A company that looks after plant rooms in hospitals and data centres needs a wheeled inspection robot with a six-axis camera arm, to take over its technicians' rounds. It builds the robots for its own use, and its technicians must be able to change the battery and worn parts with hand tools.

The robot drives a taught route, stops at gauges, pumps and bearings, shows them to a visible and a thermal camera, listens, and returns to its dock. The rooms are dusty, with drips from pipes, and reach 35 °C. Floors are concrete or vinyl, with door sills. People work there, so the robot must stop before it reaches anyone in its way, and it must not drive down a stair. A hand may hit its stop button with 200 N.

The existing 48 V docks have two sprung contacts, 160 mm apart and 146 mm above the floor. They reach 120 mm in under the robot's front and press with 20 N each. Other tools may later take the cameras' place.

| Target | Value |
|---|---|
| Robots a year | 60 |
| Width × length × height, arm folded | at most 560 × 900 × 1,100 mm |
| Mass | at most 100 kg |
| Turns round in a corridor of | 1,100 mm |
| Door sills; clearance under the body | 20 mm; at least 50 mm |
| Travel speed; stopping distance | at least 1 m/s; at most 0.4 m |
| Height of the cameras' axis, arm raised | at least 1,150 mm |
| View from there | 60° up, 80° to either side |
| Arm payload, cameras included | 3 kg |
| Tool flange | ISO 9409-1-50-4-M6 |
| Work between charges | 4 h |
| Parts and assembly | at most €30,000 |

The designer's answer:

## What the rounds ask for

I budget 80 kg, or 196 N a wheel. Three cases size the machine: turning on the spot on a grippy floor, climbing a 20 mm sill, and holding 3 kg with the arm stretched out level.

## Sills and narrow corridors

| Wheels | At the brief's limits | Verdict |
|---|---|---|
| Two driven, two 150 mm castors | at a 20 mm sill a castor needs a push of 0.93 of its load, all from the driven pair | loses |
| Four mecanum wheels | four motors instead of two | loses on cost |
| Four driven 260 mm wheels, skid steered | each wheel climbs by itself | chosen |

On the sill a wheel's load acts 69 mm from the edge: 196 N × 0.069 m = 14 N m a side. Turning needs more. At a friction of 0.8, four tyres scrub at 200 mm from the centre, which takes 0.8 × 785 × 0.2 / (2 × 0.21) = 299 N a side, or 39 N m.

## One motor a side, above the battery

A 400 W gearmotor is 220 mm long. Two in line would need 440 mm, and the tub is 306 mm wide inside. So each motor lies across the tub, one near each end, above the 104 mm high battery. A chain drives both wheels of its side. Four gearmotors would weigh 15.6 kg instead of 7.8 and cost twice as much. The left drive is the right one turned half round, so both use the same pieces.

The 17-tooth sprockets have a pitch radius of 34.6 mm. At 100 N m peak the 08B chain pulls 2.9 kN, a sixth of its 17.8 kN breaking load. A jack bolt outside the tub sets the idler. The chain loads the 20 mm axles most. If the wheel next to the motor is blocked and takes all the torque, both strands pull on the far sprocket: 5.8 kN × 26 mm = 151 N m, or 192 MPa. The inner 6204 bearing then carries about 10 kN, above its static rating of 6.6 kN. Before release the driver's peak has to be cut to about 63 N m a side, or a stronger bearing fitted.

## An arm that folds over the deck

The upper arm lies 105 mm to the right of the base axis and the forearm comes back to the middle, so they fold beside each other. Links of 270 and 250 mm, on a shoulder 590 mm up, put the cameras' axis at 1,318 mm.

I estimate 1.1 kg for a wrist joint and 3.4 kg for elbow joint, elbow and links. Levers are taken in the worst pose.

| Axis | Needs, N m | Rated / peak, N m |
|---|---|---|
| Wheels, a side | 39 | 40 / 100 |
| Base | acceleration only, on a level floor | 50 / 107 |
| Shoulder | 9.81 × (3 × 0.77 + 3.3 × 0.55 + 3.4 × 0.28) = 50 | 50 / 107 |
| Elbow | 24 | 30 / 70 |
| Wrist pitch | 8 | 10 / 28 |
| Wrist yaw, roll | 4 | 10 / 28 |

The shoulder has no margin at the full 3 kg: it needs a stronger joint, or a controller that keeps such a load closer in. With the camera head, about 2 kg, it needs 42 N m. The 56/46 mm upper arm bears 11 MPa at peak torque and about three times that at its 12 mm wire hole, against a yield of 276 MPa.

Stretched ahead, the arm tips with about 4.3 kg m about the front tyres' contact, against roughly 14 from the base.

## Two sizes of hollow joint

Six joints share one layout in two sizes: frameless motor, spring brake, strain wave reducer and crossed roller bearing. The large motor gives 200 W, and 50 N m at 150°/s with 65% efficiency takes 201 W. Its 0.6 N m brake holds 72 N m through 120:1.

A tube of 7 mm bore carries supply and CAN through each joint but the last, where they end. The cameras' pair leaves the upper arm in an outside conduit. The price is a fenced wrist: 21° down to 74° up at full height.

The shoulder twists its wires by 175° in 106 mm, 1,650° a metre. They are expected to bear 1,710°; if a life test doesn't prove it, the shoulder's range must shrink.

## People and stairs

A safety scanner under the front bumper looks 120 mm above the floor. The wheels have torque only with the arm folded: stretched ahead, it holds its load about 475 mm past the front contact edge, which would then touch a person too late. Only with both sides running ahead may the robot exceed 0.25 m/s. Below that, contact edges with 25 mm of overtravel stop it. Front drop sensors look at the floor 370 mm ahead of the tyres' contact. Stop button, edges and scanner open two contactors in series, and all spring brakes close.

At low speed that is too late for a person, and nothing stops the arm short of one. Before release, safety scanners must watch all round the robot at every speed and still let it dock and turn in the corridor, and the arm may move only while the scanners find nothing within its reach but the walls and machines taught at that stop. How many scanners that takes, where they sit and which fields they watch has still to be worked out. None of this is in the model yet: it still has only the scanner under the front bumper.

## Materials and processes at 60 a year

No piece justifies an injection mould.

| Pieces | Material | Process |
|---|---|---|
| Tub, end walls, drive plates | mild steel S235 | laser cut, bent, welded |
| Frame tubes | mild steel S235 | sawn, welded |
| Arm deck | aluminium 6061-T6 | laser cut, milled |
| Axles, hubs | steel C45 | turned |
| Covers, ledges, head bracket | aluminium 5052-H32 | laser cut, bent |
| Fenders | ABS | vacuum formed, one tool for both sides |
| End panels, head shell and lid | PA12 | sintered |
| Joint housings, elbow | aluminium A356 | investment cast, machined |
| Links, flanges, arm foot | aluminium 6061-T6 | turned, drilled |
| Charging block | acetal | laser cut, drilled |

Bought are the gearmotors, reducers, joint motors, brakes, bearings, wheels, chains, battery, cameras, sensors and controllers.

## Wires and air

All the base's control boxes stand on one plate over the tub, and looms are tied to it and to the frame. Each end panel holds a filter and a 40 mm fan. One blows in under the covers, the other out. An estimated 11 m³/h carries 65 W with 18 K between inlet and outlet, less what the covers shed.

## Assembly and service

1. Weld and coat the frame; fit end panels and battery straps.
2. Fit axles, gearmotors, idlers and chains.
3. Load the battery; fit the bumpers, the electronics plate with its boxes, and the deck.
4. Fit flanks and wheels, then the arm up to the elbow joint.
5. Fit the covers, then forearm, wrist and head; close the battery bay.

The covers part at the arm's axis, so each comes off past it. The battery slides out at the rear. Filters change from below, with the bumper off if the gap of about 20 mm over it is too tight, and chains open through floor hatches. A gearmotor lifts out once its chain is open and the wheel beside it, the covers, the flanks and the electronics plate are off.

## Against the brief

| Target | Verdict |
|---|---|
| 60 a year | met: no process needs a larger batch |
| Size | met: 500 × 810 × 989 mm |
| Mass | not shown: 80 kg is a budget, and the steel frame may bring it near 90; the pieces have to be summed, and the robot weighed |
| Corridor | met: 966 mm circle over the front edge's rounded corners |
| Sill, clearance | torque is enough, grip to be tested; clearance met, 65 mm under the hatch screws |
| Speed | met: 1.17 m/s ahead; only 0.25 m/s in reverse |
| Stopping | to be tested; estimate 0.24 m |
| Camera height | met: 1,318 mm |
| View | met: 74° up, 90° and 120° to the sides |
| Payload | to be tested: the shoulder works at its full rating |
| Flange | met: four M6 on a 50 mm circle, 63 mm face, 31.5 mm recess |
| 4 h | to be tested: 1,200 Wh allows a mean of 300 W, of which electronics and sensors take about 91 |
| Docks | met: pads at ±80 mm, 146 mm up, 108 mm behind the front |
| 200 N on the stop button | not shown: it stands 27 mm from a welded edge of 2 mm sheet. Spread over 80 mm, the blow gives about 100 MPa there, and 5052 yields at about 90 beside a weld; the ledge needs a rib, then a test |
| Dust, drips, 35 °C | to be tested; foam seals and filters fitted; the boxes must be rated for air of up to 53 °C |
| Stops before it reaches people | missed at 0.25 m/s and below, where the contact edges stop it on touch and its sides have none, and by the arm, which nothing stops short of a person; above that speed, to be tested |
| Stairs | to be tested |
| Hand tools | met for battery, filters, chains and wheels; not shown for axle bearings and arm joints, which have pressed parts: swapping them as whole units has to be tried |
| Cost | not costed: parts and assembly have to be priced before release; two wheel motors, two joint sizes, like sides and processes without injection moulds serve it |

Weak spots: peak torque on one blocked wheel overloads an axle bearing, the shoulder's torque and wire twist have little or no margin, the conduit limits the wrist, and floors with a friction above 0.8, or a 90 kg robot, draw on the wheels' peak torque, for which the motors' heating in turns has to be worked out.

design.py (build123d, millimetres) builds the pieces and their assembly, and ends with product, the parts list, where each made piece names the folder of its shop programs. Its other words: bodies: what moves as one, the first standing still; joins: how the copies of a body hold; joints: a tree, each at 0 in the pose drawn; couples: gears, screws, belts and cables; rolls: how it runs on the floor; order: each copy with the way it comes from, and how far; show: about six seconds of the product at work; along: threaded on before the wire is fixed; yearly: how many are made in a year; spec: the ratings, loads, sizes and flows of such a product; drives: what moves each axis; tools: tool points with their payload; harnesses: wires and cables with their ends, holds and runs, cut to length. Part 1 of 5:

FILE: design.py
"""Wheeled inspection robot: a skid-steered base, a six-axis arm and a camera head. x is right, y is ahead, z is up."""

import math
from collections import defaultdict
from dataclasses import dataclass
from functools import cache
from typing import NamedTuple

from build123d import *


# ---------------------------------------------------------------- sizes: base
TRACK, WHEELBASE, TYRE_D, TYRE_W, RIM_D = 420, 400, 260, 80, 156
AXLE_Y, AXLE_Z = WHEELBASE / 2, TYRE_D / 2
TUB_X, TUB_Y, TUB_LOW, TUB_TOP, DECK_Z = 155, 300, 70, 300, 450
SHEET, END_T, PLATE_T, DECK_T, BEND_R, WALL = 2, 3, 6, 10, 2.5, 3
INNER_X, INNER_Y, FLOOR_Z = TUB_X - SHEET, TUB_Y - END_T, TUB_LOW + SHEET
PLATE_X = INNER_X - PLATE_T
TUBE, TUBE_WALL, BAR_W, BAR_T = 20, 2, 25, 12  # frame
RAIL_X, RAIL_Z, BAR_Z = INNER_X - TUBE / 2, TUB_TOP - TUBE / 2, DECK_Z - DECK_T - BAR_T
CROSS_YS, POST_YS, DECK_BOLT_XS = (-255, 0, 255), (60, 150), (-70, 0, 70)
DECK_HALF, DECK_HOLE = [(89.5, 47), (89.5, 166), (58, 170), (30, 198)], 22

# Axle cartridges, as distances from the centre plane
AXLE_D, AXLE_BEARING_D, AXLE_BEARING_W = 20, 47, 14  # bearing 6204
AXLE_BEARING_XS, CLIP_X, SEAL_X, HUB_X, WHEEL_X = (PLATE_X, 180), 194.05, 198, 194, 226
AXLE_ENDS, AXLE_THREAD, KEY_XS, KEY_W, KEY_L = (125, 229), 21, (136, 216), 6, 18  # keys to DIN 6885
CARTRIDGE_D, CARTRIDGE_FLANGE, CARTRIDGE_T, CARTRIDGE_PCD, WHEEL_PCD = 58, 88, 8, 72, 64

# Chain drive of the right side; the left one is the same, turned half round
CHAIN_X, CHAIN_PITCH, ROLLER_D, TOOTH_W, TEETH, CHAIN_LINKS = 128, 12.7, 8.51, 7.2, 17, 88  # ISO 606 08B-1
PITCH_R = CHAIN_PITCH / 2 / math.sin(math.pi / TEETH)
MOTOR_Y, MOTOR_Z, GEARHEAD_X, GEARHEAD_L, SERVO_L, GEARHEAD_PCD, GEARHEAD_PILOT = 160, 228, 111, 95, 125, 70, 50
PILLARS, PILLAR_D = ((210, 262), (112, 266), (140, 172), (230, 205)), 14
PILLAR_L = PLATE_X - GEARHEAD_X - PLATE_T
IDLER_Y, IDLER_SLOT, IDLER_W, IDLER_BORE = 70, (190, 236), 11, 15
JACK_W, JACK_OUT, JACK_LUG_ZS, JACK_L = 20, 16, (238, 248), 45  # tension block, the lug above it, and the bolt between them
DRIVE_HUB_XS, DRIVE_KEY_L = (115, 151), 32

BATTERY_X, BATTERY_YS, BATTERY_H, STRAP_YS, STRAP_W, PAD_T = 95, (-235, 165), 104, (-85, 85), 30, 3
STRAP_SCREW_X, HATCH_X, HATCH_TOP, DOOR_X, DOOR_TOP = 116, 125, 186, 98, 179
STOP_SCREWS, CHAIN_WINDOW, CLAMP_ZS = [(-40, 16), (40, 16)], (102, 140, -60, 60), (84, 108)
HATCH_SCREWS = [(x, z) for x in (-113, 113) for z in (90, 170)]
BLOCK_T, CHARGE_XS, CHARGE_Z, CHARGE_PAD, CHARGE_PITCH, SLEEVE_D = 8, (-80, 80), 146, (66, 36, 4), 20, 7  # above the scanner's plane
SCANNER_W, SCANNER_ZS, SCAN_Z = 80, (134, 176), 120  # the safety scanner's body, and its plane, which a pallet or a person lying down cuts
EDGE_WS, EDGE_ZS = {"front": 490, "rear": 346}, (181, 205)  # the front edge reaches across both tyres
EDGE_YS, EDGE_DEPTH, EDGE_SCREW_XS = {"front": 375, "rear": 345}, 45, {"front": (-180, -70, 70, 180), "rear": (-110, 110)}
BUMPER_Z, BUMPER_RISE, BUMPER_SCREW_XS, BUMPER_SCREW_Z = 204, 10, (-110, 0, 110), 225  # the shelf rises 10 degrees
DROP_XS, LEAD_HOLE = {"front": TRACK / 2, "rear": 135}, (40, 195)
DROP_AHEAD, DROP_OUT = 40, 20  # degrees off square to the shelf: the front spots lie 370 ahead of the tyres' contact, the rear ones in the tyres' tracks
DROP_FOOT, DROP_LEG, DROP_W, WEDGE_H = 15, 24, 26, 4.6  # the front sensors' brackets, and the rear ones' wedges
PANEL_Y, PANEL_ZS, PANEL_SCREW_X, PANEL_SCREW_Z = 345, (236, 299.5), 70, 268
RANGE_X, RANGE_W, RANGE_TOP, RANGE_Z = 119, 28, 289, 262
DUCT_X, FILTER_T, FAN_W, FAN_H, FAN_PITCH, FAN_Z, FAN_SCREW_L = 60, 10, 40, 20, 32, 266, 32  # the air duct in each end panel

# Covers and fenders, for the front right quarter
COVER_X, COVER_SEAM = 105, 125  # the covers part at the arm's axis, so that each comes off past it
ROOF = [(206, DECK_Z), (318, 338), (328, 315), (328, TUB_TOP)]  # y and z of the bends under the white covers
WING = [(COVER_X, 52), (174, 56), (174, 72), (152, 92), (152, 201), (COVER_X, 201)]
LEDGE_X, LEDGE_HOLE, COVER_SCREW_X, COVER_SCREW_YS, COVER_SCREW_UP = 90, (128, 182), 98, (-150, -25, 100, 180), 30
BEACON_Y, BEACON_GASKET = 177, (32, 45)  # the gasket's bore is also the ledge's hole for the beacon's nut
FENDER_SCREW_YS = (35, 160, 275)
FENDER_X, FENDER_R, FENDER_T = TUB_X + SHEET, 6, 2.8  # its rim, the radius inside its edges, and its wall
HUMP = [(140, 108, 473), (140, 296, 473), (140, 320, 345), (140, 320, 310), (140, 84, 310), (140, 84, 400), (222, 122, 467), (222, 284, 467),
        (210, 313, 347), (196, 314, 314), (196, 92, 314), (236, 128, 452), (236, 280, 452), (236, 292, 368), (236, 112, 368)]  # centres of its rounded corners
WAIST = [(140, 314), (186, 318), (211, 356), (211, 392), (174, 438), (140, 441)]
FENDER_POSTS, FENDER_POST_L = [(132, 410), (268, 410)], 85
BUTTON_XS, BUTTON_UPS, PANEL_HOLE, GLAND_HOLE = (-59, -9), (34, 95), 22.3, 25.4
STUB_AT, WHIP_AT = (5, -20), (-57, 188)
LIDAR_Y, LIDAR_D, LIDAR_Z, LIDAR_PCD = 262, 88, 456, 60
SEAL_GAP, SEAL_T = 1, 1.5  # the foam under the covers, fitted and free
SKIN = SEAL_GAP + SHEET
SKIN_Z = DECK_Z + SKIN
SPEAKER_X, SPEAKER_UPS = -70, range(60, 121, 10)
RELEASES = [(-25, 250), (-65, 250)]  # y and z of the wheels' and the arm's brake release, in the tub's right side

# ---------------------------------------------------------------- sizes: arm
ARM_Y, SHOULDER_H, UPPER_ARM, FOREARM = COVER_SEAM, 140, 270, 250
SHOULDER_BACK, FOREARM_AHEAD = 93, 54
UPPER_D, UPPER_BORE, FORE_D, FORE_BORE = 56, 46, 50, 36
ELBOW_IN, ELBOW_OUT, ELBOW_R = 46, 48, 31  # from the elbow's centre to its two faces, and its crown
FOOT_D, FOOT_T, FOOT_PCD = 126, 11, 110
ROTOR_D, ROTOR_BEARING_D, ROTOR_BEARING_W, ROTOR_BORE = 15, 24, 5, 10  # bearing 6802
SEAT_T, BRAKE_T, BRAKE_HUB, BRAKE_FLATS, BRAKE_PILOT, BACK_WALL = 7, 11, 17.6, 16, 1, 7
CABLE_TUBE_D, CABLE_TUBE_BORE, CAM_BORE, CAM_ZS, SPLINE_T = 8, 7, 13, (1, 8), 8
BUSH_BORE, BUSH_L, BUSH_D, BUSH_T = 5.8, 4, 9.6, 1.5  # the cable tube's bush: bore, shank and collar
INPUT_SEAL_D, INPUT_SEAL_W, RING_GROOVE = 21, 3, 12.4  # shaft seal 15 x 21 x 3; snap ring SB 12
CODE_R, CODE_Z, MAGNET_Z = 13.5, -5.2, -6.2  # the encoders' track and faces, from the housing's back wall
BOARD_GAP, BOARD_T, CAP_T, LENS_D = 8, 1.6, 2.4, 32
CAP_BUSH = (2, 2.5)  # fitted and free: it seals the screw and lets the cap seat on its rim
TOOL_D, TOOL_PCD, TOOL_RECESS, TOOL_Z = 63, 50, 31.5, 73  # ISO 9409-1-50-4-M6
PLAY = 0.04  # comes off every pilot that slips into its bore
PRESS = 0.02  # stands on every seat that is pressed


@dataclass(eq=False)
class Size:
    """One size of arm joint. z runs along its axis to the output, from the middle of the side port, which points along x."""

    name: str
    barrel: float
    rear: float
    front: float
    out: float  # shoulder of the output flange
    port_d: float
    port: float  # face of the side port
    socket: float
    spigot: float
    screw: float
    dowel: float
    gear_size: int
    ratio: int
    gear_d: float
    gear_z: float
    gear_l: float
    gear_pcd: float
    spline_d: float
    boss_d: float
    output_pcd: float
    gear_turns: tuple  # where the reducer's screws pass between board posts and wire ways
    output_bolts: int
    output_screw: float
    stator_d: float
    stator_l: float
    stack: float
    magnet_d: float
    rotor_seat: float
    brake_pcd: float
    watts: int
    board_d: float
    post_pcd: float
    post: float
    bus_r: float  # way for the bus wires

    def __post_init__(self):
        self.gear_top = self.gear_z + self.gear_l
        self.ring_top = self.gear_top - 5
        self.seat = self.gear_z - SEAT_T
        self.web = self.gear_top + self.output_screw
        self.race_r = self.spline_d / 2 + 4.5
        self.stator = self.seat - BRAKE_T - 1 - self.stator_l
        self.wall = self.stator - 1
        self.back = self.wall - BACK_WALL
        self.board = self.back - BOARD_GAP
        self.cap = self.board - BOARD_T - self.post - CAP_T
        self.chamber = self.barrel - 6
        self.floor = self.port - self.spigot - 0.5
        self.lead_r = self.stator_d / 2 + 1.5  # way for the motor's and the brake's leads


LARGE = Size("Large", barrel=78, rear=-39, front=39, out=54, port_d=72, port=51, socket=62, spigot=11, screw=4, dowel=4,
             gear_size=20, ratio=120, gear_d=70, gear_z=19, gear_l=32, gear_pcd=63, gear_turns=tuple(range(15, 360, 30)),
             spline_d=50, boss_d=32, output_pcd=24, output_bolts=8, output_screw=5,
             stator_d=54, stator_l=26, stack=20, magnet_d=31, rotor_seat=22, brake_pcd=40, watts=200, board_d=66, post_pcd=58, post=20, bus_r=32)
SMALL = Size("Small", barrel=62, rear=-30, front=52, out=61, port_d=56, port=39, socket=48, spigot=9, screw=3, dowel=3,
             gear_size=14, ratio=100, gear_d=55, gear_z=32, gear_l=27, gear_pcd=48, gear_turns=(45, 105, 135, 225, 285, 315),
             spline_d=36, boss_d=23, output_pcd=17, output_bolts=6, output_screw=4,
             stator_d=38, stator_l=23, stack=15, magnet_d=24, rotor_seat=18, brake_pcd=31, watts=80, board_d=52, post_pcd=45, post=16, bus_r=24)

# ---------------------------------------------------------------- sizes: head and conduit
# The head's origin is the middle of its underside.
HEAD_W, HEAD_L, HEAD_H, HEAD_SEAM, HEAD_R = 190, 180, 108, 50, 16
HEAD_AT = (-41, 60, 58)  # from the middle of the tool flange
LID_BEVEL, LID_BROW, SHELL_BEVEL = (28, 26), (14, 14), 9
FACE_W, FACE_H, FACE_T, FACE_Y, WINDOW_X, WINDOW_D, BEZEL_PCD = 140, 68, 5, 85, 36, 40, 50
BRACKET_T, CARRIER_Z = 5, 8
FACE_SEAL = (0.8, 1)  # wall of the channel round the face plate, fitted and free
HEAD_BOLTS = [(x, y) for x in (-57, 57) for y in (-32, 40)]
LID_BOLTS = [(x, y) for x in (-78, 78) for y in (-68, 60)]
HEAD_GLAND, MICROPHONE_AT = (2, -22), (-46, 4)
CONDUIT_D, EYE_D, CLAMP_W, UPPER_CLAMP, FORE_CLAMP = 21, 31, 16, (185, 80), (72, 74)  # clamps: along the link, and out from it

# ---------------------------------------------------------------- sizes: standard parts
PITCH = {2: 0.4, 2.5: 0.45, 3: 0.5, 4: 0.7, 5: 0.8, 6: 1, 8: 1.25, 12: 1.75}
CLEAR = {2: 2.4, 2.5: 2.9, 3: 3.4, 4: 4.5, 5: 5.5, 6: 6.6, 8: 9}
CLINCH = {4: (5.4, 7.9), 5: (6.4, 8.7)}  # shank and body
RIVET_NUTS = {4: (6, 10), 5: (7, 12)}  # shank and length; the bulge behind the wall is left undrawn
HEADS = {  # thread: across the head, its height, the key
    "ISO4762": {2: (3.8, 2, 1.5), 2.5: (4.5, 2.5, 2), 3: (5.5, 3, 2.5), 4: (7, 4, 3), 5: (8.5, 5, 4), 6: (10, 6, 5), 8: (13, 8, 6)},
    "ISO7380": {2.5: (4.7, 1.4, 1.5), 3: (5.7, 1.65, 2), 4: (7.6, 2.2, 2.5), 5: (9.5, 2.75, 3)},
    "ISO10642": {3: (6.72, 1.86, 2), 4: (8.96, 2.48, 2.5), 6: (13.44, 3.72, 4), 8: (17.92, 4.96, 5)},
}


# ---------------------------------------------------------------- places
UP, DOWN, RIGHT, LEFT, AHEAD, BACK = (0, 0, 1), (0, 0, -1), (1, 0, 0), (-1, 0, 0), (0, 1, 0), (0, -1, 0)
HERE, HALF_TURN, FLIP = Location(), Rot(0, 0, 180), Rot(180, 0, 0)
ACROSS = Plane.YZ.location  # z to the right, x ahead, y up


def facing(origin, z, x=None):
    return Plane(origin=origin, x_dir=x, z_dir=z).location


def circle_of(count, pcd, z, start=0):
    return [Rot(0, 0, start + 360 * k / count) * Pos(pcd / 2, 0, z) for k in range(count)]


def on_side(x, points):
    return [facing((x, y, z), RIGHT, AHEAD) for y, z in points]


def on_end(y, points):
    return [facing((x, y, z), AHEAD, LEFT) for x, z in points]


def on_top(z, points):
    return [Pos(x, y, z) for x, y in points]


def on_slope(x, up, lift=0):
    """On the front slope, so far up from its lower bend."""
    return facing((x, *ROOF[1]), (0, 1, 1), RIGHT) * Pos(0, -up, lift)


def under(frame, places):
    return [frame * place for place in places]


def lifted(places, by, turn=HERE):
    return [place * Pos(0, 0, by) * turn for place in places]


def point(frame, x=0, y=0, z=0):
    return [round(v, 3) for v in (frame * Pos(x, y, z)).position]


def heading(frame, way=UP):
    return [round(v, 6) for v in (frame * Pos(*way)).position - frame.position]


def side_port(reach):
    """Where a spigot sits in a side port: the origin on its shoulder, z toward its tip."""
    return facing((reach, 0, 0), LEFT, AHEAD)


def arm_frames():
    back, ahead = math.radians(SHOULDER_BACK), math.radians(FOREARM_AHEAD)
    upper, fore = Vector(0, -math.sin(back), math.cos(back)), Vector(0, math.sin(ahead), math.cos(ahead))
    base = Vector(0, ARM_Y, DECK_Z + SHOULDER_H)
    shoulder = base + Vector(LARGE.port + LARGE.out, 0, 0)
    third = shoulder + upper * UPPER_ARM
    elbow = third - Vector(LARGE.out + ELBOW_IN, 0, 0)
    fourth = elbow + fore * FOREARM
    fifth = fourth + Vector(SMALL.out + SMALL.port, 0, 0)
    sixth = fifth + Vector(0, 0, SMALL.out + SMALL.port)
    return (facing(base, DOWN, RIGHT), facing(shoulder, LEFT, upper), facing(third, LEFT, -upper), facing(fourth, RIGHT, -fore),
            facing(fifth, UP, LEFT), facing(sixth, AHEAD, DOWN), facing(elbow, RIGHT, fore))


J1, J2, J3, J4, J5, J6, ELBOW = arm_frames()
FOOT, FOOT_H = Pos(0, ARM_Y, DECK_Z), SHOULDER_H - LARGE.out
FOOT_PORT, ELBOW_PORT = Pos(0, 0, FOOT_H) * FLIP, Pos(0, 0, ELBOW_IN) * Rot(0, 0, 30) * FLIP
UPPER_L, FORE_L = UPPER_ARM - 2 * LARGE.port, FOREARM - ELBOW_OUT - SMALL.port
UPPER, FORE = J2 * side_port(LARGE.port) * FLIP, ELBOW * side_port(ELBOW_OUT) * FLIP
TOOL = J6 * Pos(0, 0, TOOL_Z)
HEAD = Pos(TOOL.position + Vector(HEAD_AT))


# ---------------------------------------------------------------- features
class Holes(NamedTuple):
    """Like holes; each starts at its place and runs down that place's z."""

    places: list
    d: float
    depth: float
    kind: str = "drill"  # or tap, ream
    blind: bool = False
    sink: float = 0

    @property
    def drill_d(self):
        return round({"drill": self.d, "ream": self.d - 0.1, "tap": self.d - PITCH.get(self.d, 0) + 0.001}[self.kind], 2 if self.d < 3 else 1)

    @property
    def drill_depth(self):
        return self.depth + self.blind * {"drill": 0, "ream": 1, "tap": 3 * PITCH.get(self.d, 0)}[self.kind]


class Fold(NamedTuple):
    """A bent sheet's section in a plane: the corners of one face, with the metal on their left."""

    plane: Plane
    path: list
    t: float = SHEET
    r: float = BEND_R

    @property
    def ways(self):
        return [(Vector(b) - Vector(a)).normalized() for a, b in zip(self.path, self.path[1:])]

    def raised(self, by):
        """The same section, so much further to its left."""
        lefts = [Vector(-way.Y, way.X) for way in self.ways]
        return self._replace(path=[Vector(p) + (a + b) * (by / (1 + a.dot(b))) for p, a, b in zip(self.path, [lefts[0], *lefts], [*lefts, lefts[-1]])])


def sunk(places, thread, depth, d=None):
    return Holes(places, d or CLEAR[thread], depth, sink=HEADS["ISO10642"][thread][0] + 0.4)


def outline(points, plane=Plane.XY, r=0, inset=0):
    with BuildSketch(plane) as sketch:
        with BuildLine():
            clockwise = sum((b[0] - a[0]) * (b[1] + a[1]) for a, b in zip(points, [*points[1:], points[0]])) > 0
            Polyline(*(points[::-1] if clockwise else points), close=True)
        make_face()
        if inset:
            offset(amount=-inset, kind=Kind.INTERSECTION)
        if r > inset:
            fillet(sketch.vertices(), r - inset)
    return sketch.sketch


def rectangle(x0, x1, y0, y1):
    return [(x0, y0), (x1, y0), (x1, y1), (x0, y1)]


def prism(points, plane, start, end, r=0, inset=0, mode=Mode.ADD):
    extrude(outline(points, plane.offset(start), r, inset), end - start, dir=plane.z_dir, mode=mode)


def block(x0, x1, y0, y1, z0, z1, r=0, mode=Mode.ADD):
    prism(rectangle(x0, x1, y0, y1), Plane.XY, z0, z1, r, mode=mode)


def turned(profile, mode=Mode.ADD):
    """Revolves (radius, z) corners about z."""
    revolve(outline(profile, Plane.XZ), Axis.Z, mode=mode)


def rod(d, z0, z1, places=(HERE,), mode=Mode.ADD):
    with Locations(*lifted(places, (z0 + z1) / 2)):
        Cylinder(d / 2, abs(z1 - z0), mode=mode)


def pierce(d, z0, z1, places=(HERE,)):
    rod(d, z0, z1, places, Mode.SUBTRACT)


def ring(bore, d, z0, z1, mode=Mode.ADD):
    turned(rectangle(bore / 2, d / 2, z0, z1), mode)


def hexagon(flats, z0, z1, mode=Mode.ADD, plane=Plane.XY):
    prism([tuple(p.position)[:2] for p in circle_of(6, flats / math.cos(math.pi / 6), 0)], plane, z0, z1, mode=mode)


def slots(places, length, width, z0, z1, mode=Mode.SUBTRACT):
    """Round-ended, with the overall length along each place's x."""
    with BuildSketch(*(Plane(place) for place in lifted(places, z0))) as sketch:
        SlotOverall(length, width)
    extrude(sketch.sketch, z1 - z0, mode=mode)


def drill(*rows):
    for row in rows:
        pierce(row.d, 1, -row.depth - (not row.blind), row.places)
        if row.drill_depth > row.depth:
            pierce(row.drill_d, 0, -row.drill_depth, row.places)
            with Locations(*lifted(row.places, -row.drill_depth - 0.15 * row.drill_d)):
                Cone(0, row.drill_d / 2, 0.3 * row.drill_d, mode=Mode.SUBTRACT)
        if row.sink:
            with Locations(*lifted(row.places, 0.3)):
                Cone(row.d / 2 - 0.1, row.sink / 2 + 0.3, (row.sink - row.d) / 2 + 0.4, align=(Align.CENTER, Align.CENTER, Align.MAX), mode=Mode.SUBTRACT)


def bent(fold, start, end):
    ways, near, far = fold.ways, fold.raised(0).path, fold.raised(fold.t).path
    with BuildSketch(fold.plane.offset(start)) as sketch:
        with BuildLine():
            Polyline(*near, *far[::-1], close=True)
        make_face()
        for a, b, p, q in zip(ways, ways[1:], near[1:], far[1:]):
            inside, outside = (q, p) if a.cross(b).Z > 0 else (p, q)
            fillet(sketch.vertices().sort_by_distance(inside)[0], fold.r)
            fillet(sketch.vertices().sort_by_distance(outside)[0], fold.r + fold.t)
    extrude(sketch.sketch, end - start, dir=fold.plane.z_dir)


@cache
def make_ring(bore, d, height):
    """Washers, bearing rings, windows and other plain round parts."""
    with BuildPart() as part:
        ring(bore, d, 0, height)
    return part.part


# ---------------------------------------------------------------- covers and fenders
ALL_COVER_SCREWS = [place for x in (-COVER_SCREW_X, COVER_SCREW_X)
                    for place in (*on_top(DECK_Z, [(x, y) for y in COVER_SCREW_YS]), on_slope(x, COVER_SCREW_UP), HALF_TURN * on_slope(x, COVER_SCREW_UP))]
FRONT_COVER_SCREWS = lifted([place for place in ALL_COVER_SCREWS if place.position.Y > COVER_SEAM], SKIN)
REAR_COVER_SCREWS = lifted([place for place in ALL_COVER_SCREWS if place.position.Y < COVER_SEAM], SKIN)
FENDER_SCREWS = [(way * y, RAIL_Z) for way in (1, -1) for y in FENDER_SCREW_YS]
LIP = (ROOF[-1][0], TUB_TOP + 0.5)
FRONT_COVER = Fold(Plane.YZ, [(COVER_SEAM + 0.5, DECK_Z), *ROOF[:-1], LIP]).raised(SEAL_GAP)
REAR_COVER = Fold(Plane.YZ, [*((-y, z) for y, z in (LIP, *ROOF[-2::-1])), (COVER_SEAM - 0.5, DECK_Z)]).raised(SEAL_GAP)
BUTTONS = [HALF_TURN * on_slope(-x, up, SKIN) for up in BUTTON_UPS for x in BUTTON_XS]
BEACON_FACE = Pos(-LEDGE_HOLE[0], BEACON_Y, SKIN_Z)
LIDAR_SLOPE = on_slope(0, (ROOF[1][0] - LIDAR_Y) * math.sqrt(2) + SKIN, SKIN)
LIDAR_SEAT_SCREWS = [LIDAR_SLOPE * Pos(x, 0, 0) for x in (-36, 36)]
LIDAR_SCREWS = circle_of(3, LIDAR_PCD, 0, 90)
PANEL_SCREWS = [(x, PANEL_SCREW_Z) for x in (-PANEL_SCREW_X, PANEL_SCREW_X)]
DUCT_L = PANEL_Y - WALL - TUB_Y
FILTER, FAN = (Pos(0, TUB_Y + DUCT_L / 2, z) for z in (PANEL_ZS[0] + WALL, FAN_Z))
FAN_SCREWS, FAN_LEAD_HOLE = [FAN * Pos(way * FAN_PITCH / 2, -FAN_PITCH / 2) for way in (-1, 1)], (44, FAN_Z + FAN_H / 2)
INSERT_D, INSERT_L = 5, 6  # heat-set insert M4


ALL_FENDER_POSTS = [(way * y, z) for way in (1, -1) for y, z in FENDER_POSTS]
FENDER_HOLES = [Holes(on_side(FENDER_X + FENDER_POST_L + FENDER_T, ALL_FENDER_POSTS), 6.5, FENDER_T)]
LEDGE = Fold(Plane.YZ, [LIP, *ROOF[-2::-1], *((-y, z) for y, z in (*ROOF[:-1], LIP))])
SIDES = {"right": HERE, "left": HALF_TURN}
LEDGE_NUTS = {side: [place for place in under(turn, ALL_COVER_SCREWS) if place.position.X > 0] for side, turn in SIDES.items()}
LEDGE_HOLES = {"right": [(-LEDGE_HOLE[1], PANEL_HOLE)], "left": [(LEDGE_HOLE[1], GLAND_HOLE), (-BEACON_Y, BEACON_GASKET[0])]}  # stop button; gas detector and beacon


@cache
def fender_cores():
    """The flat facets inside a fender: a hump over each wheel, and the waist between them."""
    with BuildPart() as hump:
        ConvexPolyhedron(HUMP)
    with BuildPart() as waist:
        prism(WAIST, Plane.XZ, -AXLE_Y, AXLE_Y)
    return hump.part.solid(), hump.part.solid().mirror(Plane.XZ), waist.part.solid()


def fender_body(radius):
    with BuildPart() as part:
        for core in fender_cores():
            with BuildPart():
                add(core)
                offset(amount=radius, kind=Kind.ARC)
    return part.part


@cache
def make_fender():
    with BuildPart() as part:
        add(fender_body(FENDER_R + FENDER_T))
        add(fender_body(FENDER_R), mode=Mode.SUBTRACT)
        split(bisect_by=Plane.YZ.offset(FENDER_X + 0.1))
        drill(*FENDER_HOLES)
    return part.part


@cache
def make_fender_plate():
    with BuildPart() as part:
        with BuildSketch(Plane.YZ.offset(TUB_X)):
            for core in fender_cores():
                rim = core.split(Plane.YZ.offset(FENDER_X)).faces().sort_by(Axis.X)[0]
                add(outline([((edge @ 0).Y, (edge @ 0).Z) for edge in rim.outer_wire().order_edges()]))
            offset(amount=FENDER_R + FENDER_T + 0.5)
            add(outline(rectangle(-TUB_Y + 2, TUB_Y - 2, TUB_TOP - TUBE, TUB_TOP + TUBE), r=5))
        extrude(amount=SHEET)
        for y0, y1, top in ((-236, -172, 430), (-116, 116, 425), (172, 236, 430)):
            prism(rectangle(y0, y1, 330, top), Plane.YZ, TUB_X, FENDER_X, 12, mode=Mode.SUBTRACT)
        drill(Holes(on_side(FENDER_X, FENDER_SCREWS), 6, SHEET), Holes(on_side(FENDER_X, ALL_FENDER_POSTS), CLINCH[5][0], SHEET))
    return part.part


@cache
def make_ledge(side):
    with BuildPart() as part:
        bent(LEDGE, LEDGE_X, TUB_X)
        drill(*(Holes([Pos(LEDGE_HOLE[0], y, DECK_Z)], d, SHEET) for y, d in LEDGE_HOLES[side]), Holes(LEDGE_NUTS[side], CLINCH[4][0], SHEET))
    return part.part


def cover(fold):
    half = [(COVER_X, -400), *WING, (COVER_X, 400)]
    bent(fold, -200, 200)
    prism([*half, *((-x, y) for x, y in half[::-1])], Plane.XY, 0, 600, 3, mode=Mode.INTERSECT)
    drill(Holes(lifted([FOOT], SKIN), FOOT_D + 2, SHEET))


@cache
def make_front_cover():
    with BuildPart() as part:
        cover(FRONT_COVER)
        drill(Holes([BEACON_FACE], PANEL_HOLE, SHEET), Holes(on_top(SKIN_Z, [WHIP_AT]), 12.3, SHEET))
        drill(Holes(FRONT_COVER_SCREWS, 5, SHEET), Holes(LIDAR_SEAT_SCREWS, CLEAR[4], SHEET), Holes([LIDAR_SLOPE], 44, SHEET))
        slots([on_slope(SPEAKER_X, up, SKIN) for up in SPEAKER_UPS], 28, 4, -3, 1)  # a membrane shuts them
    return part.part


@cache
def make_rear_cover():
    with BuildPart() as part:
        cover(REAR_COVER)
        drill(Holes(REAR_COVER_SCREWS, 5, SHEET), Holes(on_top(SKIN_Z, [STUB_AT]), 12.3, SHEET))
        drill(Holes(BUTTONS, PANEL_HOLE, SHEET))  # IEC 60947-5-1, 22 mm
    return part.part


@cache
def make_cover_seal(side):
    with BuildPart() as part:
        bent(Fold(Plane.YZ, LEDGE.path[::-1], SEAL_T, BEND_R + SHEET), LEDGE_X, COVER_X)
        pierce(8.5, -1, 2, LEDGE_NUTS[side])
    return part.part


@cache
def make_deck_gasket():
    """Lies round the arm's foot and under the covers' seam, from one cover seal to the other"""
    with BuildPart() as part:
        with BuildSketch():
            Circle(FOOT_D / 2 + 8)
            Rectangle(2 * LEDGE_X, 20)
            Circle(FOOT_D / 2, mode=Mode.SUBTRACT)
        extrude(amount=SEAL_T)
    return part.part


@cache
def make_strip(length, width, thickness):
    """Foam strips, the filter mats and the speaker's membrane"""
    with BuildPart() as part:
        block(-length / 2, length / 2, -width / 2, width / 2, 0, thickness)
    return part.part


def arch(x, width, start, end, mode=Mode.ADD):
    """A range sensor's outline: round above, square below."""
    centre = RANGE_TOP - RANGE_W / 2
    block(x - width / 2, x + width / 2, start, end, PANEL_ZS[0], centre, mode=mode)
    rod(width, start, end, on_end(0, [(x, centre)]), mode)


@cache
def make_end_panel():
    """Its middle is an upright duct: a window through which the filter mat is changed, a grille, the fan's shelf, and a mouth under the cover"""
    (low, high), back, grille, half = PANEL_ZS, PANEL_Y - WALL, FILTER.position.Z + FILTER_T, DUCT_X - 5
    section = [(4 - TUB_X, low), (TUB_X - 4, low), (TUB_X + 2, high), (-TUB_X - 2, high)]
    with BuildPart() as part:
        prism(section, Plane.XZ, -PANEL_Y, -TUB_Y, 13)
        fillet(part.faces().sort_by(Axis.Y)[-1].edges(), 4)
        prism(section, Plane.XZ, WALL - PANEL_Y, -TUB_Y, 13, WALL, Mode.SUBTRACT)
        rod(11, TUB_Y, PANEL_Y - 1, on_end(0, PANEL_SCREWS))
        pierce(INSERT_D, TUB_Y, TUB_Y + 10, on_end(0, PANEL_SCREWS))
        for x in (-RANGE_X, RANGE_X):
            arch(x, RANGE_W + 1, TUB_Y, PANEL_Y, Mode.SUBTRACT)
        for x in (-DUCT_X - SHEET, DUCT_X):
            block(x, x + SHEET, TUB_Y, back, low + WALL, high - WALL)
        for z0, z1 in ((grille, grille + SHEET), (FAN_Z - WALL, FAN_Z)):
            block(-DUCT_X, DUCT_X, TUB_Y, back, z0, z1)
        block(-half, half, TUB_Y + 4, back - 4, low, low + WALL, 4, Mode.SUBTRACT)
        slots([FILTER * Pos(x, 0, FILTER_T) * Rot(0, 0, 90) for x in range(-52, 53, 8)], DUCT_L - 6, 6, 0, SHEET)
        rod(7, FAN_H - FAN_SCREW_L, 0, FAN_SCREWS)
        drill(Holes([FAN], FAN_W - 2, WALL), Holes(FAN_SCREWS, 2.3, FAN_SCREW_L - FAN_H - 0.5))
        block(-half, half, TUB_Y - 5, LIP[0] - 9, high - WALL, high, 4, Mode.SUBTRACT)
    return part.part


@cache
def make_lidar_seat():
    centre = Pos(0, LIDAR_Y, LIDAR_Z)
    with BuildPart() as part:
        rod(LIDAR_D, -130, 0, [centre])
        pierce(LIDAR_D - 2 * WALL, -130, -4, [centre])
        rod(12, 0, 10, LIDAR_SEAT_SCREWS)
        split(bisect_by=Plane(LIDAR_SLOPE))
        pierce(INSERT_D, 0, 8, LIDAR_SEAT_SCREWS)
        drill(Holes([centre], 36, 4), Holes(under(centre, LIDAR_SCREWS), CLEAR[4], 4))
    return part.part


@cache
def make_detector_seat():
    """Carries the gas detector out over the ledge's slope; drawn for the front right quarter."""
    (x, y), (bend, _), reach = LEDGE_HOLE, ROOF[0], 38
    side = [(y - 22, DECK_Z), (bend + 1, DECK_Z), (bend + reach - 2, DECK_Z - reach + 3), (bend + reach, DECK_Z - reach + 3),
            (bend + reach, DECK_Z + WALL), (y - 22, DECK_Z + WALL)]
    with BuildPart() as part:
        prism(side, Plane.YZ, x - 21, x + 23)
        block(x - 21 + WALL, x + 23 - WALL, bend, bend + reach - WALL, DECK_Z - reach, DECK_Z, mode=Mode.SUBTRACT)
        pierce(GLAND_HOLE + 0.4, DECK_Z - 1, DECK_Z + 5, [Pos(x, y)])
    return part.part


# ---------------------------------------------------------------- wheels
WHEEL_BOLTS = circle_of(4, WHEEL_PCD, WHEEL_X, 45)


@cache
def make_tyre():
    mid, r, half = TRACK / 2, TYRE_D / 2, TYRE_W / 2
    side = [(RIM_D / 2, half - 6), (RIM_D / 2 + 7, half - 6), (RIM_D / 2 + 18, half), (r, half)]
    with BuildPart() as part:
        turned([*((a, mid + b) for a, b in side), *((a, mid - b) for a, b in side[::-1])])
        fillet(part.edges().filter_by(GeomType.CIRCLE).group_by(SortBy.RADIUS)[-1], 18)
        for z in (mid - 12, mid, mid + 12):  # tread
            ring(TYRE_D - 8, TYRE_D + 2, z - 1.5, z + 1.5, Mode.SUBTRACT)
        with Locations(*circle_of(24, TYRE_D, mid + 30, 4), *circle_of(24, TYRE_D, mid - 30, 11.5)):
            Box(10, 5, 24, mode=Mode.SUBTRACT)
    return part.part


@cache
def make_rim():
    r, inner, outer = RIM_D / 2, (TRACK - TYRE_W) / 2 + 6, (TRACK + TYRE_W) / 2 - 6
    with BuildPart() as part:
        turned([(20, WHEEL_X), (r - 4, WHEEL_X), (r - 4, inner - 3), (r + 6, inner - 3), (r + 6, inner), (r, inner), (r, outer),
                (r + 6, outer), (r + 6, outer + 3), (r - 3, outer + 3), (r - 7, WHEEL_X + 8), (20, WHEEL_X + 8)])
        drill(Holes(lifted(WHEEL_BOLTS, 8), CLEAR[8], 8), Holes(circle_of(8, 112, WHEEL_X + 8, 22.5), 24, 8))
    return part.part


# ---------------------------------------------------------------- arm: links
def spigot_screws(s, d):
    """Six radial screws round a spigot, on the diameter d."""
    return [Rot(0, 0, turn) * facing((d / 2, 0, s.spigot / 2), RIGHT) for turn in range(0, 360, 60)]


def spigot_dowel(s):
    return Rot(0, 0, 30) * Pos(s.socket / 2 - s.dowel, 0, s.spigot)


def spigot_holes(s, at):
    return [Holes(under(at, spigot_screws(s, s.socket)), s.screw, 2 * s.screw, "tap"), Holes([at * spigot_dowel(s)], s.dowel + 0.1, 5, "ream", True)]


def port_holes(s, at):
    return [sunk(under(at, spigot_screws(s, s.port_d)), s.screw, (s.port_d - s.socket) / 2, s.screw + 0.2),
            Holes([at * spigot_dowel(s) * Pos(0, 0, 0.5) * FLIP], s.dowel, 4, "ream", True)]


def spigot(s, z, way=1):
    """A spigot's outline, from its shoulder to its tip."""
    r = (s.socket - PLAY) / 2
    return [(r, z), (r, z + way * (s.spigot - 0.5)), (r - 0.5, z + way * s.spigot)]


def mouth(d, z, way=-1, lead=0.5):
    """The lead-in of a bore that opens at z."""
    return [(d / 2 + lead, z), (d / 2, z + way * lead)]


def gear_bore(s):
    """From the output end: seats of the reducer, the stator and the rear bearing"""
    bearing = s.wall - ROTOR_BEARING_W - 0.7
    return [*mouth(s.gear_d, s.front), (s.gear_d / 2, s.seat), *mouth(s.stator_d, s.seat), (s.stator_d / 2, s.stator),
            (s.stator_d / 2 - 1.5, s.stator), (s.stator_d / 2 - 1.5, s.wall), *mouth(ROTOR_BEARING_D, s.wall),
            (ROTOR_BEARING_D / 2, bearing), (10, bearing), (10, s.back)]


def board_bore(s):
    """From the cap's end: the O-ring's rebate and the room for the board"""
    r = s.chamber / 2
    return [(r + 2, s.rear), (r + 2, s.rear + 1.15), (r, s.rear + 1.15), (r, s.back), (10, s.back)]


def gear_screws(s, z):
    return [Rot(0, 0, turn) * Pos(s.gear_pcd / 2, 0, z) for turn in s.gear_turns]


def posts(s, z):
    return lifted(circle_of(3, s.post_pcd, z, 90), 0, FLIP)


def housing_holes(s):
    return [Holes(gear_screws(s, s.seat), CLEAR[3], s.seat - s.back), Holes(posts(s, s.back), 2.5, 6, "tap", True),
            Holes([Pos(s.bus_r, 0, s.back) * FLIP], 8, -s.back - 4, blind=True), *port_holes(s, side_port(s.port))]


def housing_skin(s, stock=0):
    with BuildPart() as part:
        rod(s.barrel, s.rear - stock, s.front + stock, [HALF_TURN])
        rod(s.port_d, 0, s.port + stock, [ACROSS])
        fillet(part.edges().filter_by(GeomType.BSPLINE), 1.5)
    return part.part


@cache
def make_housing(s):
    way = s.socket / 2 - 7
    with BuildPart() as part:
        add(housing_skin(s))
        turned([(0, s.front), *gear_bore(s), (0, s.back)], Mode.SUBTRACT)
        turned([(0, s.rear), *board_bore(s), (0, s.back)], Mode.SUBTRACT)
        drill(Holes([side_port(s.port) * FLIP], s.socket, s.port - s.floor, blind=True, sink=s.socket + 1), *housing_holes(s))
        slots([facing((0, 0, -way / 2), RIGHT, UP)], way + 10, 10, s.bus_r - 3.5, s.port)
        pierce(9, s.back, s.seat, [Pos(-s.lead_r, 0)])
    return part.part


FOOT_OUTSIDE = [(LARGE.port_d / 2, FOOT_H), (LARGE.port_d / 2, FOOT_H - 14), (LARGE.barrel / 2, FOOT_H - 22), (LARGE.barrel / 2, FOOT_T + 16),
                (LARGE.barrel / 2 + 6, FOOT_T), (FOOT_D / 2 - 1, FOOT_T), (FOOT_D / 2, FOOT_T - 1), (FOOT_D / 2, 0)]
FOOT_SOCKET = [*mouth(LARGE.socket, FOOT_H), (LARGE.socket / 2, FOOT_H - LARGE.spigot - 0.5), (22, FOOT_H - LARGE.spigot - 0.5), (22, FOOT_H - 22)]
FOOT_HOLLOW = [*mouth(62, 0, 1), (31, FOOT_H - 31), (22, FOOT_H - 22)]
FOOT_BOLTS, FOOT_DOWELS = circle_of(4, FOOT_PCD, 0, 45), circle_of(2, FOOT_PCD, 0)
FOOT_HOLES = [Holes(lifted(FOOT_BOLTS, 0, FLIP), CLEAR[8], FOOT_T), Holes(lifted(FOOT_DOWELS, 0, FLIP), 6.1, FOOT_T, "ream"), *port_holes(LARGE, FOOT_PORT)]


@cache
def make_arm_foot():
    with BuildPart() as part:
        turned([*FOOT_OUTSIDE, *FOOT_HOLLOW, *FOOT_SOCKET[-2::-1]])
        drill(*FOOT_HOLES)
    return part.part


ELBOW_HOLES = [*port_holes(LARGE, ELBOW_PORT), *port_holes(SMALL, side_port(ELBOW_OUT))]


def domed(r, mouth_r, neck, top):
    """A round crown under z = 0 that swells to mouth_r at neck and runs on to top."""
    with BuildPart() as part:
        with BuildSketch(Plane.XZ):
            with BuildLine():
                CenterArc((0, 0), r, 180, 90)
                if mouth_r > r:
                    Spline((-r, 0), (-mouth_r, neck), tangents=((0, 1), (0, 1)))
                Polyline((-mouth_r, neck), (-mouth_r, top), (0, top), (0, -r))
            make_face()
        revolve(axis=Axis.Z)
    return part.part


def elbow_skin(stock=0):
    with BuildPart() as part:
        add(domed(ELBOW_R, LARGE.port_d / 2, ELBOW_IN - 14, ELBOW_IN + stock))
        rod(SMALL.port_d, 0, ELBOW_OUT + stock, [ACROSS * Rot(0, 0, 90)])
        fillet(part.edges().filter_by(GeomType.BSPLINE).filter_by_position(Axis.X, 0, ELBOW_OUT), 5)
    return part.part


ELBOW_ROOM, ELBOW_WAY = 23, 34  # radius of the hollow, and bore toward the forearm


@cache
def make_elbow():
    with BuildPart() as part:
        add(elbow_skin())
        add(domed(ELBOW_ROOM, ELBOW_ROOM, 0, ELBOW_IN), mode=Mode.SUBTRACT)
        pierce(ELBOW_WAY, 0, ELBOW_OUT, [ACROSS * Rot(0, 0, 90)])
        for s, at in ((LARGE, ELBOW_PORT), (SMALL, side_port(ELBOW_OUT))):
            drill(Holes([at * FLIP], s.socket, s.spigot + 0.5, blind=True, sink=s.socket + 1))
        drill(*ELBOW_HOLES)
    return part.part


def link_end(s, d, flare):
    """A link's outline from the tip of its spigot to where its tube begins."""
    return [*spigot(s, 0, -1)[::-1], (s.port_d / 2, 0), (s.port_d / 2, 5), (d / 2, 5 + flare)]


UPPER_END, FORE_END = link_end(LARGE, UPPER_D, 18), link_end(SMALL, FORE_D, 8)
UPPER_EYE = facing(point(J2, UPPER_CLAMP[0]), heading(UPPER), RIGHT)
OUTLET, OUTLET_WAY = Pos(UPPER_CLAMP[1], 0) * Rot(20, 0, 0), 11  # the conduit's socket, and the way from it into the upper arm
UPPER_HOLES = [*spigot_holes(LARGE, FLIP), *spigot_holes(LARGE, UPPER.inverse() * J3 * side_port(LARGE.port)),
               Holes([UPPER.inverse() * UPPER_EYE * facing((UPPER_D / 2, 0, 0), RIGHT)], OUTLET_WAY + 1, (UPPER_D - UPPER_BORE) / 2 + 1)]
FORE_HOLES = [*spigot_holes(SMALL, FLIP), *spigot_holes(SMALL, FORE.inverse() * J4 * side_port(SMALL.port))]


def link(end, length, bore, holes):
    tip = end[0][1]
    with BuildPart() as part:
        turned([(bore / 2, tip), *end, *((r, length - z) for r, z in end[::-1]), (bore / 2, length - tip)])
        drill(*holes)
    return part.part


@cache
def make_upper_arm():
    return link(UPPER_END, UPPER_L, UPPER_BORE, UPPER_HOLES)


@cache
def make_forearm():
    return link(FORE_END, FORE_L, FORE_BORE, FORE_HOLES)


CAP_R, LENS_T = 4, 1.5


def cap_outside(s):
    """From the pilot's tip to the crown."""
    pilot = (s.chamber - 0.1) / 2
    return [(pilot - 0.3, s.rear + 3), (pilot, s.rear + 2.7), (pilot, s.rear), (s.barrel / 2, s.rear), (s.barrel / 2, s.cap)]


def cap_inside(s):
    r = s.chamber / 2 - 1.2
    return [(r, s.rear + 3), (r, s.cap + CAP_T), (LENS_D / 2 - 3, s.cap + CAP_T), (LENS_D / 2 - 3, s.cap + 1)]


def lens_seat(s):
    return [(LENS_D / 2 + 0.1, s.cap), (LENS_D / 2 + 0.1, s.cap + 1), (LENS_D / 2 - 3, s.cap + 1)]


def cap_holes(s):
    return [Holes(posts(s, s.cap), CLEAR[2.5], CAP_T)]


@cache
def make_cap(s):
    with BuildPart() as part:
        turned([*cap_outside(s), *lens_seat(s), *cap_inside(s)[-2::-1]])
        fillet(part.edges().group_by(Axis.Z)[0].sort_by(SortBy.LENGTH)[-1], CAP_R)
        drill(*cap_holes(s))
    return part.part


def make_cap_lens():
    """The drive board's status lamp shows through it."""
    return make_ring(0, LENS_D, LENS_T)


def flange_skirt(s):
    """The hollow over the output bearing, the pilot on its inner ring and the cable tube's seat"""
    r, pilot, seat = s.gear_d / 2 + 0.6, s.race_r, s.gear_top
    return [(r, s.front + 0.8), (r, seat - 1), *mouth(2 * pilot, seat - 1, 1, 0.3), (pilot, seat), *mouth(CABLE_TUBE_D, seat, 1, 0.3), (CABLE_TUBE_D / 2, s.web)]


def flange_outside(s):
    r = s.barrel / 2 - 0.5
    return [*spigot(s, s.out)[::-1], (s.port_d / 2, s.out), (r, s.out - 2.5), (r, s.front + 0.8)]


def flange_cup(s):
    d = s.socket - 4 * s.screw
    return [*mouth(d, s.out + s.spigot, lead=0.3), (d / 2, s.web), (CABLE_TUBE_D / 2, s.web)]


def output_screws(s, z):
    return circle_of(s.output_bolts, s.output_pcd, z, 180 / s.output_bolts)


def flange_holes(s):
    return [Holes(output_screws(s, s.web), CLEAR[s.output_screw], s.web - s.gear_top), *spigot_holes(s, Pos(0, 0, s.out))]


@cache
def make_flange(s):
    with BuildPart() as part:
        turned([*flange_outside(s), *flange_skirt(s), *flange_cup(s)[-2::-1]])
        drill(*flange_holes(s))
    return part.part


TOOL_OUTSIDE = [(TOOL_D / 2 - 0.5, TOOL_Z), (TOOL_D / 2, TOOL_Z - 0.5), (TOOL_D / 2, SMALL.front + 0.8)]
TOOL_CUP = [*mouth(TOOL_RECESS, TOOL_Z), (TOOL_RECESS / 2, SMALL.web), (CABLE_TUBE_D / 2, SMALL.web)]
TOOL_BOLTS, TOOL_DOWEL = circle_of(4, TOOL_PCD, TOOL_Z, 45), Pos(TOOL_PCD / 2, 0, TOOL_Z)
TOOL_HOLES = [flange_holes(SMALL)[0], Holes(TOOL_BOLTS, 6, TOOL_Z - SMALL.gear_top + 1, "tap"), Holes([TOOL_DOWEL], 6, 7, "ream", True)]


@cache
def make_tool_flange():
    with BuildPart() as part:
        turned([*TOOL_OUTSIDE, *flange_skirt(SMALL), *TOOL_CUP[-2::-1]])
        drill(*TOOL_HOLES)
    return part.part


def clamp_screws(*points):
    return [facing((x, 8, z), AHEAD, UP) for x, z in points]


UPPER_CLAMP_SCREWS = clamp_screws((-UPPER_D / 2 - 7, 0), (UPPER_D / 2 + 11, -11), (UPPER_D / 2 + 11, 11), (UPPER_CLAMP[1] + 17, 0))
FORE_CLAMP_SCREWS = clamp_screws((-FORE_D / 2 - 7, 0), (FORE_D / 2 + 7, 0))


def collar(d, reach, bolts):
    half = CLAMP_W / 2
    rod(d + 12, -half, half)
    block(0, reach, -11, 11, -half, half)
    for place in bolts:
        x, _, z = place.position
        block(x - 6.5, x + 6.5, -11, 11, z - half, z + half, 2)
    for face in bolts + under(FLIP, bolts):
        hexagon(7.4, 0, 30, Mode.SUBTRACT, Plane(face))
    drill(Holes(bolts, CLEAR[4], 16))
    pierce(d, -half, half)


@cache
def make_forearm_clamp():
    """One of two like halves, which screws draw shut round the forearm; the conduit slides in the outer eye."""
    eye, half = [Pos(FORE_CLAMP[1], 0)], CLAMP_W / 2
    with BuildPart() as part:
        rod(EYE_D + 11, -half, half, eye)
        collar(FORE_D, FORE_CLAMP[1], FORE_CLAMP_SCREWS)
        pierce(EYE_D, -half, half, eye)
        chamfer(part.edges().filter_by(GeomType.CIRCLE).filter_by(lambda edge: abs(2 * edge.radius - EYE_D) < 0.01), 4)
        split(bisect_by=Plane.XZ.offset(-0.4), keep=Keep.BOTTOM)
    return part.part


@cache
def make_conduit_outlet(side):
    """The upper (1) or lower (-1) half of the clamp that grips the conduit's end and leads its wires into the upper arm."""
    with BuildPart() as part:
        rod(29, -12, 22, [OUTLET])
        collar(UPPER_D, UPPER_CLAMP[1], UPPER_CLAMP_SCREWS)
        pierce(OUTLET_WAY, 0, UPPER_CLAMP[1], [ACROSS])
        pierce(16, -8, 8, [OUTLET])
        pierce(CONDUIT_D, 8, 23, [OUTLET])
        split(bisect_by=Plane((0, 0.2 * side, 0), z_dir=(0, side, 0)))
    return part.part


# ---------------------------------------------------------------- head
HEAD_FACE = facing((0, FACE_Y, HEAD_SEAM), AHEAD, LEFT)
WINDOWS = [Pos(x, 0, 0) for x in (-WINDOW_X, WINDOW_X)]
BEZEL_SCREWS = circle_of(3, BEZEL_PCD, 0, 90)


def head_body(inset):
    x, y, low = HEAD_W / 2, HEAD_L / 2, SHELL_BEVEL

    def bevelled(half, top):
        side = [(half - low, 0), (half + 1, low), (half + 1, HEAD_H - top[1]), (half - top[0], HEAD_H)]
        return [*side, *((-a, b) for a, b in side[::-1])]

    with BuildPart() as part:
        prism(rectangle(-x, x, -y, y), Plane.XY, -1, HEAD_H + 1, HEAD_R, inset)
        prism(bevelled(x, LID_BEVEL), Plane.XZ, -HEAD_L, HEAD_L, 6, inset, Mode.INTERSECT)
        prism(bevelled(y, LID_BROW), Plane.YZ, -HEAD_W, HEAD_W, 6, inset, Mode.INTERSECT)
    return part.part


def round_face(by, mode=Mode.ADD):
    """The face plate, so much larger on all sides."""
    prism(rectangle(-FACE_W / 2 - by, FACE_W / 2 + by, -FACE_H / 2 - by, FACE_H / 2 + by), Plane(HEAD_FACE), -FACE_T - by, by, 4 + by, mode=mode)

@cache
def head_case():
    """Shell and lid as one, with the groove in which they hold the face plate."""
    w, low, high = FACE_W / 2, HEAD_SEAM - FACE_H / 2, HEAD_SEAM + FACE_H / 2
    with BuildPart() as part:
        add(head_body(0))
        add(head_body(WALL), mode=Mode.SUBTRACT)
        with BuildPart():
            rod(13, 0, HEAD_H, on_top(0, LID_BOLTS))
            rod(12, 0, CARRIER_Z, on_top(0, HEAD_BOLTS))
            block(-w - WALL, w + WALL, FACE_Y - FACE_T - WALL, HEAD_L, low - WALL, high + WALL)
            add(head_body(1), mode=Mode.INTERSECT)
        round_face(FACE_SEAL[0], Mode.SUBTRACT)
        prism(rectangle(-w, w, low, high), Plane.XZ, -HEAD_L, 12 - FACE_Y, 12, 3, Mode.SUBTRACT)
    return part.part


def head_rim(outer, inner, z0, z1):
    """A band between two distances in from the head's sides."""
    plan = rectangle(-HEAD_W / 2, HEAD_W / 2, -HEAD_L / 2, HEAD_L / 2)
    with BuildPart() as part:
        prism(plan, Plane.XY, z0, z1, HEAD_R, outer)
        prism(plan, Plane.XY, z0, z1, HEAD_R, inner, Mode.SUBTRACT)
    return part.part


@cache
def make_head_shell():
    with BuildPart() as part:
        add(head_case())
        split(bisect_by=Plane.XY.offset(HEAD_SEAM + 3), keep=Keep.BOTTOM)
        add(head_rim(-1, 1.7, HEAD_SEAM - 1, HEAD_H), mode=Mode.SUBTRACT)
        pierce(CLEAR[4], 0, HEAD_H, on_top(0, LID_BOLTS + HEAD_BOLTS))
        pierce(8.5, 0, HEAD_SEAM - 2, on_top(0, LID_BOLTS))
        drill(Holes(on_top(WALL, [HEAD_GLAND]), GLAND_HOLE + 0.4, WALL), Holes(on_top(WALL, [MICROPHONE_AT]), 12.6, WALL))
    return part.part


@cache
def make_head_lid():
    with BuildPart() as part:
        add(head_case())
        split(bisect_by=Plane.XY.offset(HEAD_SEAM + 0.5))
        add(head_rim(1.4, 40, 0, HEAD_SEAM + 3), mode=Mode.SUBTRACT)
        pierce(INSERT_D, 0, HEAD_SEAM + 12, on_top(0, LID_BOLTS))
    return part.part


@cache
def make_head_seal():
    with BuildPart() as part:
        add(head_rim(0.2, 1.7, HEAD_SEAM - 1, HEAD_SEAM + 1))
        block(WALL - FACE_W / 2, FACE_W / 2 - WALL, 0, HEAD_L, 0, HEAD_H, mode=Mode.SUBTRACT)
    return part.part


@cache
def make_face_seal():
    with BuildPart() as part:
        round_face(FACE_SEAL[1])
        round_face(0, Mode.SUBTRACT)
        prism(rectangle(-FACE_W / 2, FACE_W / 2, -FACE_H / 2, FACE_H / 2), Plane(HEAD_FACE), -2 * FACE_T, FACE_T, 4, 2.5, Mode.SUBTRACT)
    return part.part


FLANGE_X, FLANGE_Y, FLANGE_Z = (-v for v in HEAD_AT)
HEAD_BRACKET = Fold(Plane.YZ, [(52, 0), (FLANGE_Y, 0), (FLANGE_Y, FLANGE_Z - 33)], BRACKET_T, 7)
BRACKET_HOLES = [Holes([HEAD.inverse() * J6 * TOOL_DOWEL * Pos(0, 0, BRACKET_T)], 6.1, BRACKET_T, "ream")]


@cache
def make_head_bracket():
    left, right, low = FLANGE_X - 30, FLANGE_X + 28, FLANGE_Z - 32
    with BuildPart() as part:
        bent(HEAD_BRACKET, -80, 80)
        prism([(-68, 20), (-68, -22), (left, FLANGE_Z), (left, low), (right, low), (right, 20)], Plane.XZ, -80, 80, 10, mode=Mode.INTERSECT)
        drill(Holes(lifted(under(HEAD.inverse() * J6, TOOL_BOLTS), BRACKET_T), CLEAR[6], BRACKET_T), *BRACKET_HOLES)
        for d, points in ((5, HEAD_BOLTS), (GLAND_HOLE, [HEAD_GLAND]), (12.3, [MICROPHONE_AT])):
            drill(Holes(on_top(0, points), d, BRACKET_T))
    return part.part


# ---------------------------------------------------------------- arm: inside the joints
def rotor_span(s):
    return s.stator + (s.stator_l - s.stack) / 2, s.stator + (s.stator_l + s.stack) / 2


def shaft_rear(s):
    """From the rear end to the collar that the magnets stop on."""
    r, end = (ROTOR_D + PRESS / 2) / 2, s.back - 3.5
    return [(r - 0.3, end), (r, end + 0.3), (r, s.wall), (BRAKE_HUB / 2, s.wall), (BRAKE_HUB / 2, s.wall + 2), (s.rotor_seat / 2 + 1.5, s.wall + 2)]


def shaft_front(s):
    """From the front end to the same collar."""
    r, cam, seat, shoulder = (ROTOR_D + PRESS / 2) / 2, (CAM_BORE + 1.5 * PRESS) / 2, (s.rotor_seat - PLAY) / 2, s.seat - BRAKE_PILOT
    (step, end), (low, high) = (s.gear_z + z for z in CAM_ZS), rotor_span(s)
    return [(cam - 0.3, end), (cam, end - 0.3), (cam, step), (r - 0.3, step), (r, step - 0.8), (r, shoulder), (BRAKE_HUB / 2, shoulder),
            (BRAKE_HUB / 2, high + 2.5), (seat, high), (seat, low), (s.rotor_seat / 2 + 1.5, low), shaft_rear(s)[-1]]


def tube_bearing_z(s):
    return s.back - 1


def shaft_bore(s):
    end, floor = shaft_rear(s)[0][1], tube_bearing_z(s) + 3.5
    return [*mouth(12, end, 1, 0.3), (6, floor), (ROTOR_BORE / 2, floor)]


@cache
def make_rotor_shaft(s):
    with BuildPart() as part:
        turned([*shaft_rear(s), *shaft_front(s)[-2::-1], (ROTOR_BORE / 2, shaft_front(s)[0][1]), *shaft_bore(s)[::-1]])
        pierce(RING_GROOVE, tube_bearing_z(s) - 1.1, tube_bearing_z(s))
        with Locations(*circle_of(2, BRAKE_FLATS + 4, s.seat - BRAKE_T / 2)):
            Box(4, 20, BRAKE_T, mode=Mode.SUBTRACT)
    return part.part


def seat_outside(s):
    r = (s.gear_d - PLAY) / 2
    return [(r - 0.5, s.seat), (r, s.seat + 0.5), (r, s.gear_z)]


def seat_bore(s):
    """Seats of the front bearing, and of the seal that keeps the reducer's grease from the brake; each goes in from its own side."""
    lip = s.gear_z - INPUT_SEAL_W
    return [*mouth(ROTOR_BEARING_D, s.seat, 1, 0.3), (ROTOR_BEARING_D / 2, lip), (INPUT_SEAL_D / 2, lip), *mouth(INPUT_SEAL_D, s.gear_z, lead=0.3)[::-1]]


def seat_holes(s):
    return [Holes(gear_screws(s, s.gear_z), CLEAR[3], SEAT_T), sunk(circle_of(3, s.brake_pcd, s.gear_z), 3, SEAT_T)]


@cache
def make_brake_seat(s):
    with BuildPart() as part:
        turned([*seat_outside(s), *seat_bore(s)[::-1]])
        drill(*seat_holes(s))
    return part.part


@cache
def make_input_seal():
    bore, r, w = ROTOR_D / 2, INPUT_SEAL_D / 2, INPUT_SEAL_W
    with BuildPart() as part:
        turned([(r - 1.2, 0), (r, 0), (r, w), (r - 1, w), (r - 1, 1.2), (bore + 0.4, w - 0.4), (bore, w - 0.6), (bore, 1.4)])
    return part.part


def cable_tube_outside(s):
    """From the end that is pressed into the flange."""
    tight, slip, end = (CABLE_TUBE_D + 1.5 * PRESS) / 2, (CABLE_TUBE_D - PLAY / 2) / 2, s.back + MAGNET_Z
    return [(tight, s.web), (tight, s.gear_top), (slip, s.gear_top - 1), (slip, end + 0.6), (slip - 0.2, end)]


@cache
def make_cable_tube(s):
    outside = cable_tube_outside(s)
    with BuildPart() as part:
        turned([*outside, *mouth(CABLE_TUBE_BORE, outside[-1][1], 1, 0.2), *mouth(CABLE_TUBE_BORE, s.web, -1, 0.2)[::-1]])
    return part.part


BUSH_SHANK = CABLE_TUBE_BORE + 3 * PRESS


@cache
def make_tube_bush():
    """Pressed into the cable tube's output end: the bus bends away over its bell mouth, clear of the steel."""
    with BuildPart() as part:
        ring(BUSH_BORE, BUSH_SHANK, -BUSH_L, 0)
        ring(BUSH_BORE, BUSH_D, 0, BUSH_T)
        fillet(part.edges().group_by(Axis.Z)[-1].sort_by(SortBy.LENGTH)[0], BUSH_T)
    return part.part


@cache
def make_stator(s):
    (low, high), r, bore = rotor_span(s), (s.stator_d - PLAY) / 2, s.magnet_d / 2 + 0.5
    with BuildPart() as part:
        turned([(bore, low), (r - 1.5, low), (r - 1.5, s.stator), (r, s.stator), (r, high), (bore, high)])
        with Locations(*circle_of(12, r + bore - 1.5, (low + high) / 2)):
            Box(r - bore - 3.5, 0.42 * bore, s.stator_l - 1)
    return part.part


def make_rotor(s):
    return make_ring(s.rotor_seat, s.magnet_d, s.stack)


def brake_holes(s):
    return [Holes(circle_of(3, s.brake_pcd, s.seat), 3, 4.5, "tap", True)]


@cache
def make_brake(s):
    d = s.stator_d - 1
    with BuildPart() as part:
        ring(20, d, s.seat - BRAKE_T, s.seat)
        pierce(d - 5, s.seat - 9.55, s.seat - 7.45)
        pierce(ROTOR_BEARING_D + PLAY, s.seat - BRAKE_PILOT - 0.1, s.seat)  # the front bearing centres it
        drill(*brake_holes(s))
    return part.part
